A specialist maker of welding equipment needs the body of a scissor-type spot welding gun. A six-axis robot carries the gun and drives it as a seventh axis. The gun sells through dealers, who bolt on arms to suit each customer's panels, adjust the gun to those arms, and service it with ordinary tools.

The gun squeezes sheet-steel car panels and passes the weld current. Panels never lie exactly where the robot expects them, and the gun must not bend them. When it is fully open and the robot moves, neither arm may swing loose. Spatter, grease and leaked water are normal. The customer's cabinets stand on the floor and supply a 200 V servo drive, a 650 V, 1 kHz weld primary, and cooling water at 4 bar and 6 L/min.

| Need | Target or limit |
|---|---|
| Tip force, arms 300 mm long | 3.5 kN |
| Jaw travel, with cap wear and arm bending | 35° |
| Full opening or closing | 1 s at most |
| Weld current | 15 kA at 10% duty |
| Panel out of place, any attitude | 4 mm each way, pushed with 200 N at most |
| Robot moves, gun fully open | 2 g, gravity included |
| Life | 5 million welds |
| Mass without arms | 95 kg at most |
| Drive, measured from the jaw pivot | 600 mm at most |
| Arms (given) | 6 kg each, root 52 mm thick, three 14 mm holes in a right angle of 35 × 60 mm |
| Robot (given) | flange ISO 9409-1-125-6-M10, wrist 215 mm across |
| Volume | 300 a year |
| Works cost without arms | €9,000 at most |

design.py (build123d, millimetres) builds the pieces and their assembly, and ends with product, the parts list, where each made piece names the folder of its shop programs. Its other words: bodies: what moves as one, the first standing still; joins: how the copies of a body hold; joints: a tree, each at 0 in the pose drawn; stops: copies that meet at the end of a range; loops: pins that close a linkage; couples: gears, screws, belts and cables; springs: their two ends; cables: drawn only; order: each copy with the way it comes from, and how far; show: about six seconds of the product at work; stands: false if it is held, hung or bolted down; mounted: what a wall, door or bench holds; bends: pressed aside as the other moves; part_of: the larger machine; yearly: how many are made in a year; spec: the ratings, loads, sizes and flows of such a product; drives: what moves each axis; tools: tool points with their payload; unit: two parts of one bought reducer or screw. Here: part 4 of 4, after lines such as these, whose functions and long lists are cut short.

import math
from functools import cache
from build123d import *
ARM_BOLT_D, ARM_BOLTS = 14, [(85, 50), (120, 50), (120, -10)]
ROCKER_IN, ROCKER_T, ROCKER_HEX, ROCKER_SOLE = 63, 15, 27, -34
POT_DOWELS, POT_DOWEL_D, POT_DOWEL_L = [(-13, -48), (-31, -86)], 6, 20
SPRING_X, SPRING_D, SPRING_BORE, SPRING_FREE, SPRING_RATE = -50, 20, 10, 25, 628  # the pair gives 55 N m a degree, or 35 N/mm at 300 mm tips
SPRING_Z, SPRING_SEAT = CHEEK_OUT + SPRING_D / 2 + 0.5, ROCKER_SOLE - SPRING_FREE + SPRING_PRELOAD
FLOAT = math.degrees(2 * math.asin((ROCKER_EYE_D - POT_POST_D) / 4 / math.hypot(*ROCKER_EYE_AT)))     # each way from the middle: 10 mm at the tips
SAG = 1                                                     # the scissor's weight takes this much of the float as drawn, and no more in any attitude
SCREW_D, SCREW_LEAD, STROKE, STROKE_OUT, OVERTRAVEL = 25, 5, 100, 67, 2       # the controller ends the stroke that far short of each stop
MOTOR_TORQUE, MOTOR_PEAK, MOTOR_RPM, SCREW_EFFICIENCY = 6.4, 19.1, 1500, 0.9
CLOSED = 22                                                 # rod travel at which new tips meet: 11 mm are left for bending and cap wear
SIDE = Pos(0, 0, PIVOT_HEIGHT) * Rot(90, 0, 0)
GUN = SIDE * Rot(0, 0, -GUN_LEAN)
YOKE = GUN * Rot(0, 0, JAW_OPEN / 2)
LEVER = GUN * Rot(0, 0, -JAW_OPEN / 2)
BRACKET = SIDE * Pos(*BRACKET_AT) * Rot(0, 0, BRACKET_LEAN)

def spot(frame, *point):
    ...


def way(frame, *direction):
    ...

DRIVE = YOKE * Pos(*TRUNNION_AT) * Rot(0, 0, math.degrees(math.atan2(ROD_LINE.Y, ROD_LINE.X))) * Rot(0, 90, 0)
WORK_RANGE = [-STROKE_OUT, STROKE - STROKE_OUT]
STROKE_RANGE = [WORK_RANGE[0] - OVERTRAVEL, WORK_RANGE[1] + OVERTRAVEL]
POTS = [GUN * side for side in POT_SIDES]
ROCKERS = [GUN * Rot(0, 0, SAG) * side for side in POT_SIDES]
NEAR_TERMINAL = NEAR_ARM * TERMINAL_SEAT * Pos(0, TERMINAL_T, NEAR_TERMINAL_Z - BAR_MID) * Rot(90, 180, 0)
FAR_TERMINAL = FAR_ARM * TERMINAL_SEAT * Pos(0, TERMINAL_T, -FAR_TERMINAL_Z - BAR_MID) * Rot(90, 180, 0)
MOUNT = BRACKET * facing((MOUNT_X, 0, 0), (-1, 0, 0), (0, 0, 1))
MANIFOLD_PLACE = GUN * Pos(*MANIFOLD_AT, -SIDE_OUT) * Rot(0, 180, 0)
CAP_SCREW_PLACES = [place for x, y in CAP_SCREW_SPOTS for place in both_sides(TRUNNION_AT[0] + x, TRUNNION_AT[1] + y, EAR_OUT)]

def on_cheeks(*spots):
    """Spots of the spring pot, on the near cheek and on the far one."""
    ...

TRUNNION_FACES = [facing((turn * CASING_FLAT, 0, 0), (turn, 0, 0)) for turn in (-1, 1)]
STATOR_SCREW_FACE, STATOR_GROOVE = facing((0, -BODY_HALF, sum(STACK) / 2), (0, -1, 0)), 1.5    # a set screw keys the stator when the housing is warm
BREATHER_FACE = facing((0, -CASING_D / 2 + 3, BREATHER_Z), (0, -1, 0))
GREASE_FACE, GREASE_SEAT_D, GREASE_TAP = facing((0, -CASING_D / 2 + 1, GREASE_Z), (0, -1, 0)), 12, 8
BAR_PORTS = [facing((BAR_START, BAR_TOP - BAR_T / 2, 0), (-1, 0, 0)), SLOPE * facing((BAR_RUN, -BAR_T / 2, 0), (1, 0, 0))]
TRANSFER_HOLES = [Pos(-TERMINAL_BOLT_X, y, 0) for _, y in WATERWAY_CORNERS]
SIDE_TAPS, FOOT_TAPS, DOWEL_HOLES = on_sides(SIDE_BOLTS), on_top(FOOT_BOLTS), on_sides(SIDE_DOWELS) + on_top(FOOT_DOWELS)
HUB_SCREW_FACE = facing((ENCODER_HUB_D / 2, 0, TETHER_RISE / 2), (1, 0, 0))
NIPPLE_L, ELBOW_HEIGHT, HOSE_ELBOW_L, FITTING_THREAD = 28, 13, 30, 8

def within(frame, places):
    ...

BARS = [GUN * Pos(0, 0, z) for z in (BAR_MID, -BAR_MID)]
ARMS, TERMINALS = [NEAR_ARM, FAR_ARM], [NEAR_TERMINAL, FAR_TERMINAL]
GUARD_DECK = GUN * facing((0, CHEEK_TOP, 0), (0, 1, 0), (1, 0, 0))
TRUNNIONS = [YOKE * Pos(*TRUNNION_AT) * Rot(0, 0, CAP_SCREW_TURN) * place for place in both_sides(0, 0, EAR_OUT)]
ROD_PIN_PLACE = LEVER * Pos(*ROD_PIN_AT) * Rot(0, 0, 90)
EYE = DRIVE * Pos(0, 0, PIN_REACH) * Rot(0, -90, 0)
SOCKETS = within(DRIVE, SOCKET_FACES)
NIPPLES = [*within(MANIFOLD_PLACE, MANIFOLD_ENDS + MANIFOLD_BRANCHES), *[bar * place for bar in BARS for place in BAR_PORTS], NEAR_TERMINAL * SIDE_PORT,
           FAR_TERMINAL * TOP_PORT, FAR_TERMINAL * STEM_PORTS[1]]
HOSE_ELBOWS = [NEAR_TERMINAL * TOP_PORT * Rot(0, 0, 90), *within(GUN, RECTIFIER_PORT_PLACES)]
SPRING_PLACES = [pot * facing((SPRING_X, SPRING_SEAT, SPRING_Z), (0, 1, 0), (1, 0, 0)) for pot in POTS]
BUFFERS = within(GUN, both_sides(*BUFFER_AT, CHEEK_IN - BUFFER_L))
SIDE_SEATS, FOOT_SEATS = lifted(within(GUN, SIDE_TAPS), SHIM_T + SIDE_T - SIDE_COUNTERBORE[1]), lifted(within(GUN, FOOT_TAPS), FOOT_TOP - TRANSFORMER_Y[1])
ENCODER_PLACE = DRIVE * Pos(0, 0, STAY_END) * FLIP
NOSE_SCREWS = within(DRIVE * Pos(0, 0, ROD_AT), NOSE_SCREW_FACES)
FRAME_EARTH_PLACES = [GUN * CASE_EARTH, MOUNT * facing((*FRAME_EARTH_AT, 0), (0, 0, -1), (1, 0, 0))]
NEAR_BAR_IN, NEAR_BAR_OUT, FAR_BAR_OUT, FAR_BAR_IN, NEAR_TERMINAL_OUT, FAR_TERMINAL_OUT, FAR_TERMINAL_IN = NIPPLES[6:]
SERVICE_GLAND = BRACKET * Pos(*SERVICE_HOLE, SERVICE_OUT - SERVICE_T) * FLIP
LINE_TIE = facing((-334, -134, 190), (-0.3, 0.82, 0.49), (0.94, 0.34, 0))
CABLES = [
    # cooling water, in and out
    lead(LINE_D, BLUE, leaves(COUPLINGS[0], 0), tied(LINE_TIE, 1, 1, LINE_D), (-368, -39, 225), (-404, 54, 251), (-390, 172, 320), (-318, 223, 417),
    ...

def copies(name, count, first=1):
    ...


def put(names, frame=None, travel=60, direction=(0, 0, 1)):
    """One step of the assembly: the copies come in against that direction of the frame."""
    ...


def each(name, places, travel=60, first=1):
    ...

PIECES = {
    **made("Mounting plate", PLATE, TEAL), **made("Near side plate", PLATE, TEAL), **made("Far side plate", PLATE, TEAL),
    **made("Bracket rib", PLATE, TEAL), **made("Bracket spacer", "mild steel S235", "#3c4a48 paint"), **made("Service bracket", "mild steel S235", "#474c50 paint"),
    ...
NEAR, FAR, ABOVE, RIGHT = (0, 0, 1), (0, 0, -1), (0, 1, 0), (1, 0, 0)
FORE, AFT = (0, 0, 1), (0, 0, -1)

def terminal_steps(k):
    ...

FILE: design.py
def conductor_steps(k, shunt_name, outward):
    return [{"group": f"terminal {k}", "steps": terminal_steps(k)},
            {"group": f"conductor {k}", "steps": [
                put(f"Bus bar-{k}"), *each("Hose nipple", within(BARS[k - 1], BAR_PORTS), 20, 5 + 2 * k), put(shunt_name, GUN, 80, outward),
                put(f"Shunt clamp-{k}", GUN, 80, outward),
                put(copies("Contact washer", 2, 2 * k + 3), GUN, 20, (0, -1, 0)), put(copies("Shunt bolt", 2, 2 * k - 1), GUN, 75, (0, -1, 0)),
                put(f"@terminal {k}", ARMS[k - 1], 60, ABOVE), put(f"Shunt clamp-{k + 2}", GUN, 80, outward),
                put(copies("Contact washer", 2, 2 * k + 7), ARMS[k - 1], 20, ABOVE), put(copies("Terminal arm bolt", 2, 2 * k - 1), ARMS[k - 1], 70, ABOVE)]},
            {"put": [f"@conductor {k}"], "path": [way(GUN, 0, 35 * k - 30, 0), way(GUN, *(200 * v for v in outward))]},
            put([f"Contact washer-{k}", f"Contact washer-{k + 2}"], GUN, 20, outward), put([f"Bus bar bolt-{k}", f"Bus bar bolt-{k + 2}"], GUN, 80, outward)]


def equaliser_steps(k, spring_name):
    pot, rocker, spring = POTS[k - 1], ROCKERS[k - 1], SPRING_PLACES[k - 1]
    return [put(f"Equaliser lever-{k}", rocker, 45), put(f"Seal washer-{k}", rocker, 30), *each("Shaft nut", 2 * [rocker], 30, 2 * k - 1),
            {"group": f"spring {k}", "steps": [put(f"Spring seat-{k}"), put(spring_name, spring, 10)]},
            {"group": f"spring pot {k}", "steps": [put(f"Spring pot-{k}"), put(f"@spring {k}", pot, 30, AFT)]},
            put(f"@spring pot {k}", pot, 50), put([*copies("Pot screw", 2, 2 * k - 1), f"Pot ear screw-{k}"], pot, 45),
            put(f"Spring screw-{k}", spring, 45, AFT), put(f"Spring screw nut-{k}", spring, 20, AFT)]


ORDER = [
    {"group": "robot bracket", "steps": [
        put("Mounting plate-1"), put(["Near side plate-1", "Far side plate-1"], BRACKET, 40, RIGHT), put("Bracket rib-1", BRACKET, 60, NEAR),
        put("Bracket rib-2", BRACKET, 60, FAR)]},
    put("@robot bracket"),
    put(["Cable gland-1", *copies("Lead gland", 2)], BRACKET, 25, RIGHT), put(["Bulkhead socket-1", "Encoder bulkhead-1"], MOUNT, 25),
    put(["Transformer-1", "Rectifier-1"], GUN, 200, ABOVE), put(copies("Shim", 2), GUN, 150, ABOVE),
    *each("Dowel", within(GUN, DOWEL_HOLES), 40), *each("Side washer", SIDE_SEATS, 20), *each("Side bolt", SIDE_SEATS, 45),
    *each("Frame earth lug", FRAME_EARTH_PLACES, 20), *each("Frame earth screw", FRAME_EARTH_PLACES, 25), put(copies("Hose elbow", 2, 2), GUN, 20, RIGHT),
    {"group": "pivot bracket", "steps": [
        put("Pivot bracket-1"), *[{"put": [f"Pivot bush-{k}"], "path": [way(GUN, 0, 0, z), way(GUN, 0, 120, 0)]} for k, z in ((1, -20), (2, 20))],
        *each("Pot dowel", within(GUN, on_cheeks(*POT_DOWELS)), 20),
        *[put([f"Opening buffer-{k}", f"Buffer core-{k}"], GUN, 60, (-1, 0, 0)) for k in (1, 2)], *each("Buffer screw", BUFFERS, 35)]},
    put("@pivot bracket", GUN, 60, ABOVE), put(copies("Foot washer", 4), GUN, 20, ABOVE), put(copies("Foot bolt", 4), GUN, 50, ABOVE),
    {"group": "rod lever", "steps": [put("Rod lever-1"), put("Pivot bush-3", GUN, 70, NEAR), put("Pivot bush-4", GUN, 70, FAR), put("Pin key-1", GUN, 60, NEAR)]},
    put("@rod lever", GUN, 200, RIGHT), put("Yoke lever-1", YOKE, 200, (-0.8, 0.6, 0)), put("Pivot shaft-1", GUN, 180, FAR),
    put(copies("Shaft pin", 2), YOKE, 100, ABOVE),
    {"group": "actuator", "steps": [
        put("Bearing housing-1"), *[put([f"Rear bearing outer ring-{k}", f"Rear bearing inner ring-{k}"], DRIVE, 90) for k in (1, 2)],
        put("Bearing retainer-1", DRIVE), put(copies("Retainer screw", 6), DRIVE),
        {"group": "rotor", "steps": [put("Rotor-1"), put("Magnet stack-1", DRIVE, 110)]},
        put("@rotor", DRIVE, 110), put("Preload nut-1", DRIVE, 30, AFT),
        {"group": "screw", "steps": [put(["Ball screw-1", "Ball nut-1"]), put("Key-1", DRIVE, 20, RIGHT), put("Rod-1", DRIVE, 80), *each("Nose screw", NOSE_SCREWS, 10)]},
        put("@screw", DRIVE, 210), put("Clamp washer-1", DRIVE, 35, AFT), put("Clamp nut-1", DRIVE, 35, AFT),
        put("Drive plate-1", DRIVE, 20, AFT), put(copies("Drive plate screw", 3), DRIVE, 40, AFT),
        {"group": "motor housing", "steps": [put("Motor housing-1"), put("Stator-1", DRIVE, 110, AFT), put("Stator screw-1", DRIVE * STATOR_SCREW_FACE, 20)]},
        put("@motor housing", DRIVE, 300), put(copies("Tie screw", 4), DRIVE, 140),
        put(["Front bearing outer ring-1", "Front bearing inner ring-1"], DRIVE, 200), put("Rotor seal-1", DRIVE, 190),
        {"group": "front casing", "steps": [put("Front casing-1"), put("Rod guide-1", DRIVE, 70), put("Rod scraper-1", DRIVE, 20),
                                            *each("Trunnion bush", within(DRIVE, TRUNNION_FACES), 25), put("Breather-1", DRIVE * BREATHER_FACE, 20),
                                            put("Grease nipple-1", DRIVE * GREASE_FACE, 20), put("Damper-1", DRIVE, 30, AFT), put("Stop washer-1", DRIVE, 30, AFT),
                                            put("Damper-2", DRIVE, 20)]},
        put("@front casing", DRIVE, 190), put(copies("Casing screw", 4), DRIVE, 90), put("Stop collar-1", DRIVE, 20),
        {"group": "rod eye", "steps": [put("Rod eye-1"), put("Eye bush-1", EYE, 35), put("Eye nut-1", DRIVE, 55, AFT)]}, put("@rod eye", DRIVE, 40),
        put("Encoder stay-1", DRIVE, 50, AFT), put(copies("Stay screw", 3), DRIVE, 50, AFT), put(["Encoder-1", "Encoder hub-1", "Encoder tether-1"], DRIVE, 30, AFT),
        put("Hub screw-1", ENCODER_PLACE * HUB_SCREW_FACE, 30), put(copies("Encoder screw", 2), DRIVE, 50, AFT),
        put("Motor earth lug-1", DRIVE, 55, AFT), put("Motor earth screw-1", DRIVE, 60, AFT),
        put("Rear cover-1", DRIVE, 70, AFT), put(copies("Cover screw", 4), DRIVE, 85, AFT), put(["Motor socket-1", "Encoder socket-1"], SOCKETS[0], 20),
        put(copies("Socket screw", 8), SOCKETS[0], 30),
        put("Encoder lid-1", DRIVE, 20, AFT), put(copies("Lid screw", 4), DRIVE, 20, AFT), put("Lead cover-1", SOCKETS[0], 20),
        put(copies("Lead cover screw", 4), SOCKETS[0], 20)]},
    put("@actuator", DRIVE, 300, AFT), *each("Trunnion pin", TRUNNIONS), *each("Trunnion screw", within(YOKE, CAP_SCREW_PLACES), 30),
    put("Rod pin-1", GUN, 120, NEAR), put("Pin washer-1", GUN, 60, FAR), put("Pin nut-1", GUN, 60, FAR),
    *equaliser_steps(1, "Equaliser spring-1"), *equaliser_steps(2, "Counter spring-1"),
    put("Guard-1", GUARD_DECK), put("Right flap-1", GUARD_DECK), put("Left flap-1", GUARD_DECK), put(copies("Flap spacer", 2), GUARD_DECK),
    put("Guard-2", GUARD_DECK), put(copies("Guard washer", 2), GUARD_DECK), put(copies("Guard bolt", 2), GUARD_DECK),
    *conductor_steps(1, "Near shunt-1", NEAR), *conductor_steps(2, "Far shunt-1", FAR),
    put("Manifold-1", MANIFOLD_PLACE), put(copies("Manifold screw", 2), MANIFOLD_PLACE), *each("Hose nipple", NIPPLES[:6], 20),
    put("Bracket spacer-1", MOUNT), put("Service bracket-1", MOUNT), put("Cable gland-2", SERVICE_GLAND, 25), put(copies("Service bolt", 2), MOUNT),
    put("Plug shelf-1", BRACKET, 30, NEAR), put(copies("Shelf screw", 2), BRACKET, 40, NEAR),
    put(["Primary plug-1", "Plug insert-1"], BRACKET, 60, NEAR), put(copies("Plug screw", 2), BRACKET, 30, ABOVE), put("Plug lock screw-1", BRACKET, 30, NEAR),
    put(["Elbow plug-1", "Encoder plug-1"], SOCKETS[0], 30),
    put("Signal plug-1", SIDE, 60, ABOVE), put(["Supply coupling-1", "Return coupling-1"], LINE_TIE, 60, AFT),
    {"put": [*copies("Hose tie", 2), "Line tie-1"], "in_place": "tied"},
]

PIVOT_AXIS, ROD_AXIS = way(SIDE, *NEAR), way(DRIVE, *FORE)
THRUST, PEAK_THRUST = [round(math.tau * torque * SCREW_EFFICIENCY / SCREW_LEAD * 1000, -2) for torque in (MOTOR_TORQUE, MOTOR_PEAK)]
EQUALISE_RANGE = [round(turn * FLOAT - SAG, 1) for turn in (-1, 1)]
TIP_FORCE, THROAT = 3500, 300                               # rated with arms of that depth


def water(inlet, outlet):
    return {"of": "water", "bar": 4, "in": tuple(spot(inlet, 0, 0, -FITTING_THREAD - 1)), "out": tuple(spot(outlet, 0, 0, -FITTING_THREAD - 1)), "bore": 5}


def move(seconds, stroke, equalise):
    return {"move": {"stroke": stroke, "equalise": equalise}, "seconds": seconds}


# Full opening backs the yoke off; on closing the rod lever's tip lands first, draws the yoke's tip up to the sheet, and both squeeze
BACK_OFF = [move(0.9, WORK_RANGE[0] + 7, 0), move(0.3, WORK_RANGE[0], EQUALISE_RANGE[1]), move(0.3, WORK_RANGE[0] + 7, 0)]
WELD = [move(0.8, CLOSED - 3, 0), move(0.3, CLOSED, -SAG), move(0.4, CLOSED + 3, -SAG)]
SHOW = [*BACK_OFF, *WELD, move(0.6, -20, 0), *WELD, move(0.6, 0, 0)]


product = {
    "name": "Servo spot welding gun, scissor type",
    "yearly": 300,
    "part_of": "spot welding robot",
    "stands": False,
    "mounted": ["Mounting plate-1"],
    "pieces": PIECES,
    # The rod pin is keyed to its lever, not clamped: it has 0.2 of end play, so that its nut doesn't draw the clevis shut
    "bodies": {
        "frame": ["Mounting plate-1"],
        "yoke": ["Yoke lever-1", "Pivot shaft-1", *copies("Shaft pin", 2), *copies("Equaliser lever", 2), *copies("Seal washer", 2), *copies("Shaft nut", 4),
                 *copies("Trunnion pin", 2), *copies("Trunnion screw", 8)],
        "lever": ["Rod lever-1", *copies("Pivot bush", 2, 3), "Rod pin-1", "Pin washer-1", "Pin nut-1", "Pin key-1"],
        "actuator": ["Front casing-1", *copies("Trunnion bush", 2), "Rod guide-1", "Rod scraper-1", "Breather-1", "Grease nipple-1", *copies("Damper", 2), "Stop washer-1",
                     *copies("Casing screw", 4), "Motor housing-1",
                     *copies("Tie screw", 4), "Stator-1", "Stator screw-1", "Motor earth lug-1", "Motor earth screw-1",
                     "Front bearing outer ring-1", "Rotor seal-1", "Bearing housing-1", *copies("Rear bearing outer ring", 2), "Bearing retainer-1",
                     *copies("Retainer screw", 6), "Lead cover-1",
                     *copies("Lead cover screw", 4), "Encoder stay-1", *copies("Stay screw", 3), "Encoder-1", "Encoder tether-1", *copies("Encoder screw", 2), "Rear cover-1",
                     *copies("Cover screw", 4), "Encoder lid-1",
                     *copies("Lid screw", 4), "Motor socket-1", "Encoder socket-1", *copies("Socket screw", 8), "Elbow plug-1", "Encoder plug-1"],
        "rotor": ["Rotor-1", "Magnet stack-1", "Front bearing inner ring-1", *copies("Rear bearing inner ring", 2), "Preload nut-1", "Ball screw-1", "Key-1",
                  "Clamp washer-1", "Clamp nut-1", "Drive plate-1", *copies("Drive plate screw", 3), "Encoder hub-1", "Hub screw-1"],
        "rod": ["Rod-1", "Ball nut-1", *copies("Nose screw", 2), "Stop collar-1", "Eye nut-1", "Rod eye-1", "Eye bush-1"]},
    "joins": [
        # MIG fillet welds
        ["Near side plate-1", "Mounting plate-1", "weld"], ["Far side plate-1", "Mounting plate-1", "weld"], ["Bracket rib-1", "Near side plate-1", "weld"],
        ["Bracket rib-2", "Far side plate-1", "weld"],
        ["Bracket rib-1", "Mounting plate-1", "weld"], ["Bracket rib-2", "Mounting plate-1", "weld"],
        ["Terminal-1", "Terminal arm-1", "solder"], ["Terminal-2", "Terminal arm-2", "solder"],
        *[[name, f"Terminal-{k}", "solder"] for k in (1, 2) for name in copies("Waterway plug", 3, 3 * k - 2)],
        *[[dowel_name, "Transformer-1", "press"] for dowel_name in copies("Dowel", 6)],
        *[[f"Pivot bush-{k}", "Pivot bracket-1" if k < 3 else "Rod lever-1", "press"] for k in (1, 2, 3, 4)],
        *[[name, "Front casing-1", "press"] for name in (*copies("Trunnion bush", 2), "Rod guide-1", "Rod scraper-1")],
        *[[name, "Motor housing-1", "press"] for name in ("Stator-1", "Rotor seal-1")],
        *[[name, "Rotor-1", "press"] for name in ("Front bearing inner ring-1", *copies("Rear bearing inner ring", 2))],
        ["Magnet stack-1", "Rotor-1", "glue"], *[[name, "Front casing-1", "glue"] for name in copies("Damper", 2)], ["Stop washer-1", "Damper-1", "glue"],
        ["Eye bush-1", "Rod eye-1", "press"], ["Pin key-1", "Rod lever-1", "press"],
        *[[pin_name, name, "press"] for pin_name in copies("Shaft pin", 2) for name in ("Yoke lever-1", "Pivot shaft-1")],
        *[[name, "Pivot bracket-1", "press"] for name in copies("Pot dowel", 4)]],
    "joints": [
        {"name": "equalise", "type": "hinge", "on": "frame", "moves": "yoke", "at": tuple(SIDE.position), "axis": PIVOT_AXIS, "range": EQUALISE_RANGE},
        {"name": "jaw", "type": "hinge", "on": "yoke", "moves": "lever", "at": tuple(SIDE.position), "axis": PIVOT_AXIS},
        {"name": "trunnion", "type": "hinge", "on": "yoke", "moves": "actuator", "at": tuple(DRIVE.position), "axis": PIVOT_AXIS},
        {"name": "stroke", "type": "slide", "on": "actuator", "moves": "rod", "at": tuple(DRIVE.position), "axis": ROD_AXIS, "range": STROKE_RANGE},
        {"name": "rotor", "type": "hinge", "on": "actuator", "moves": "rotor", "at": tuple(DRIVE.position), "axis": ROD_AXIS}],
    "loops": [{"between": ["rod", "lever"], "at": tuple(ROD_PIN_PLACE.position), "axis": PIVOT_AXIS}],
    "couples": [{"follows": "rotor", "drive": "stroke", "ratio": -360 / SCREW_LEAD, "between": ["Ball screw-1", "Ball nut-1"], "unit": True}],
    "stops": [{"joint": "stroke", "at": STROKE_RANGE[0], "between": ["Stop collar-1", "Damper-2"]},
              {"joint": "stroke", "at": STROKE_RANGE[1], "between": ["Ball nut-1", "Stop washer-1"]},
              *[{"joint": "equalise", "at": end, "between": ["Equaliser lever-1", "Spring pot-1"]} for end in EQUALISE_RANGE]],
    "springs": [{"copy": name, "from": ["frame", tuple(place.position)], "to": ["yoke", tuple(spot(rocker, SPRING_X, ROCKER_SOLE, SPRING_Z))]}
                for name, place, rocker in zip(("Equaliser spring-1", "Counter spring-1"), SPRING_PLACES, ROCKERS)],
    "bends": [["Right flap-1", "Rod lever-1"]],
    "drives": [{"joint": "stroke", "by": ["Stator-1", "Magnet stack-1"], "rated": THRUST, "peak": PEAK_THRUST, "speed": MOTOR_RPM * SCREW_LEAD / 60,
                "brake": False}],
    # A gun has no payload: these are the two arms, which bolt between the lugs on insulating plates and sleeves
    "tools": [{"on": f"{name}-1", "at": tuple(spot(frame, hand * ARM_BOLTS[1][0], ARM_BOLTS[1][1], 0)), "payload_kg": 6} for name, frame,
              hand in (("Rod lever", LEVER, 1), ("Yoke lever", YOKE, -1))],
    # Rails, all from floor cabinets, which hold their breakers and the cell's two-channel stop:
    #   motor, 200 V three-phase, 6 A rated and 18 A peak: servo amplifier > bulkhead socket > power lead 4 x 2.5 mm2 > elbow plug > stator, and earth screw
    #   encoder, 5 V 0.2 A, with the stator's thermal protector: servo amplifier > encoder bulkhead > shielded lead > encoder plug > encoder
    #   weld primary, 650 V 1 kHz, 230 A at 10% duty (73 A steady): inverter > primary plug > three cores of 16 mm2 > transformer, and earth strap
    #   weld secondary, 9.8 V 15 kA: rectifier > bus bars > shunts > terminals > arms; the transformer's own protective link ties its centre tap to earth
    #   transformer thermostat and current pickup, 24 V 50 mA: weld timer > signal plug > grey lead > transformer
    # Water, 4 bar: supply > manifold > near bus bar > transformer > far bus bar > return, and beside it
    #   manifold > far terminal > its arm and cap > far terminal > near terminal > its arm and cap > near terminal > manifold
    "cables": CABLES,
    "order": ORDER,
    "show": SHOW,
    "spec": {"grams": 85700, "mates": [["Mounting plate-1", "PCD 125"]],
             "work": [{"drive": "stroke", "by": "motor", "out": "jaw", "travel": 35, "newtons": TIP_FORCE * THROAT, "rated": THRUST}],
             "loads": [{"joint": "jaw", "newton_metres": TIP_FORCE * THROAT / 1000}],
             "flows": [water(HOSE_ELBOWS[0], NEAR_TERMINAL * TRANSFER_HOLES[0]), water(NEAR_TERMINAL * TRANSFER_HOLES[1], NEAR_TERMINAL_OUT),
                       water(FAR_TERMINAL_IN, FAR_TERMINAL * TRANSFER_HOLES[1]), water(FAR_TERMINAL * TRANSFER_HOLES[0], FAR_TERMINAL_OUT),
                       water(NEAR_BAR_IN, NEAR_BAR_OUT), water(FAR_BAR_IN, FAR_BAR_OUT)]},
}
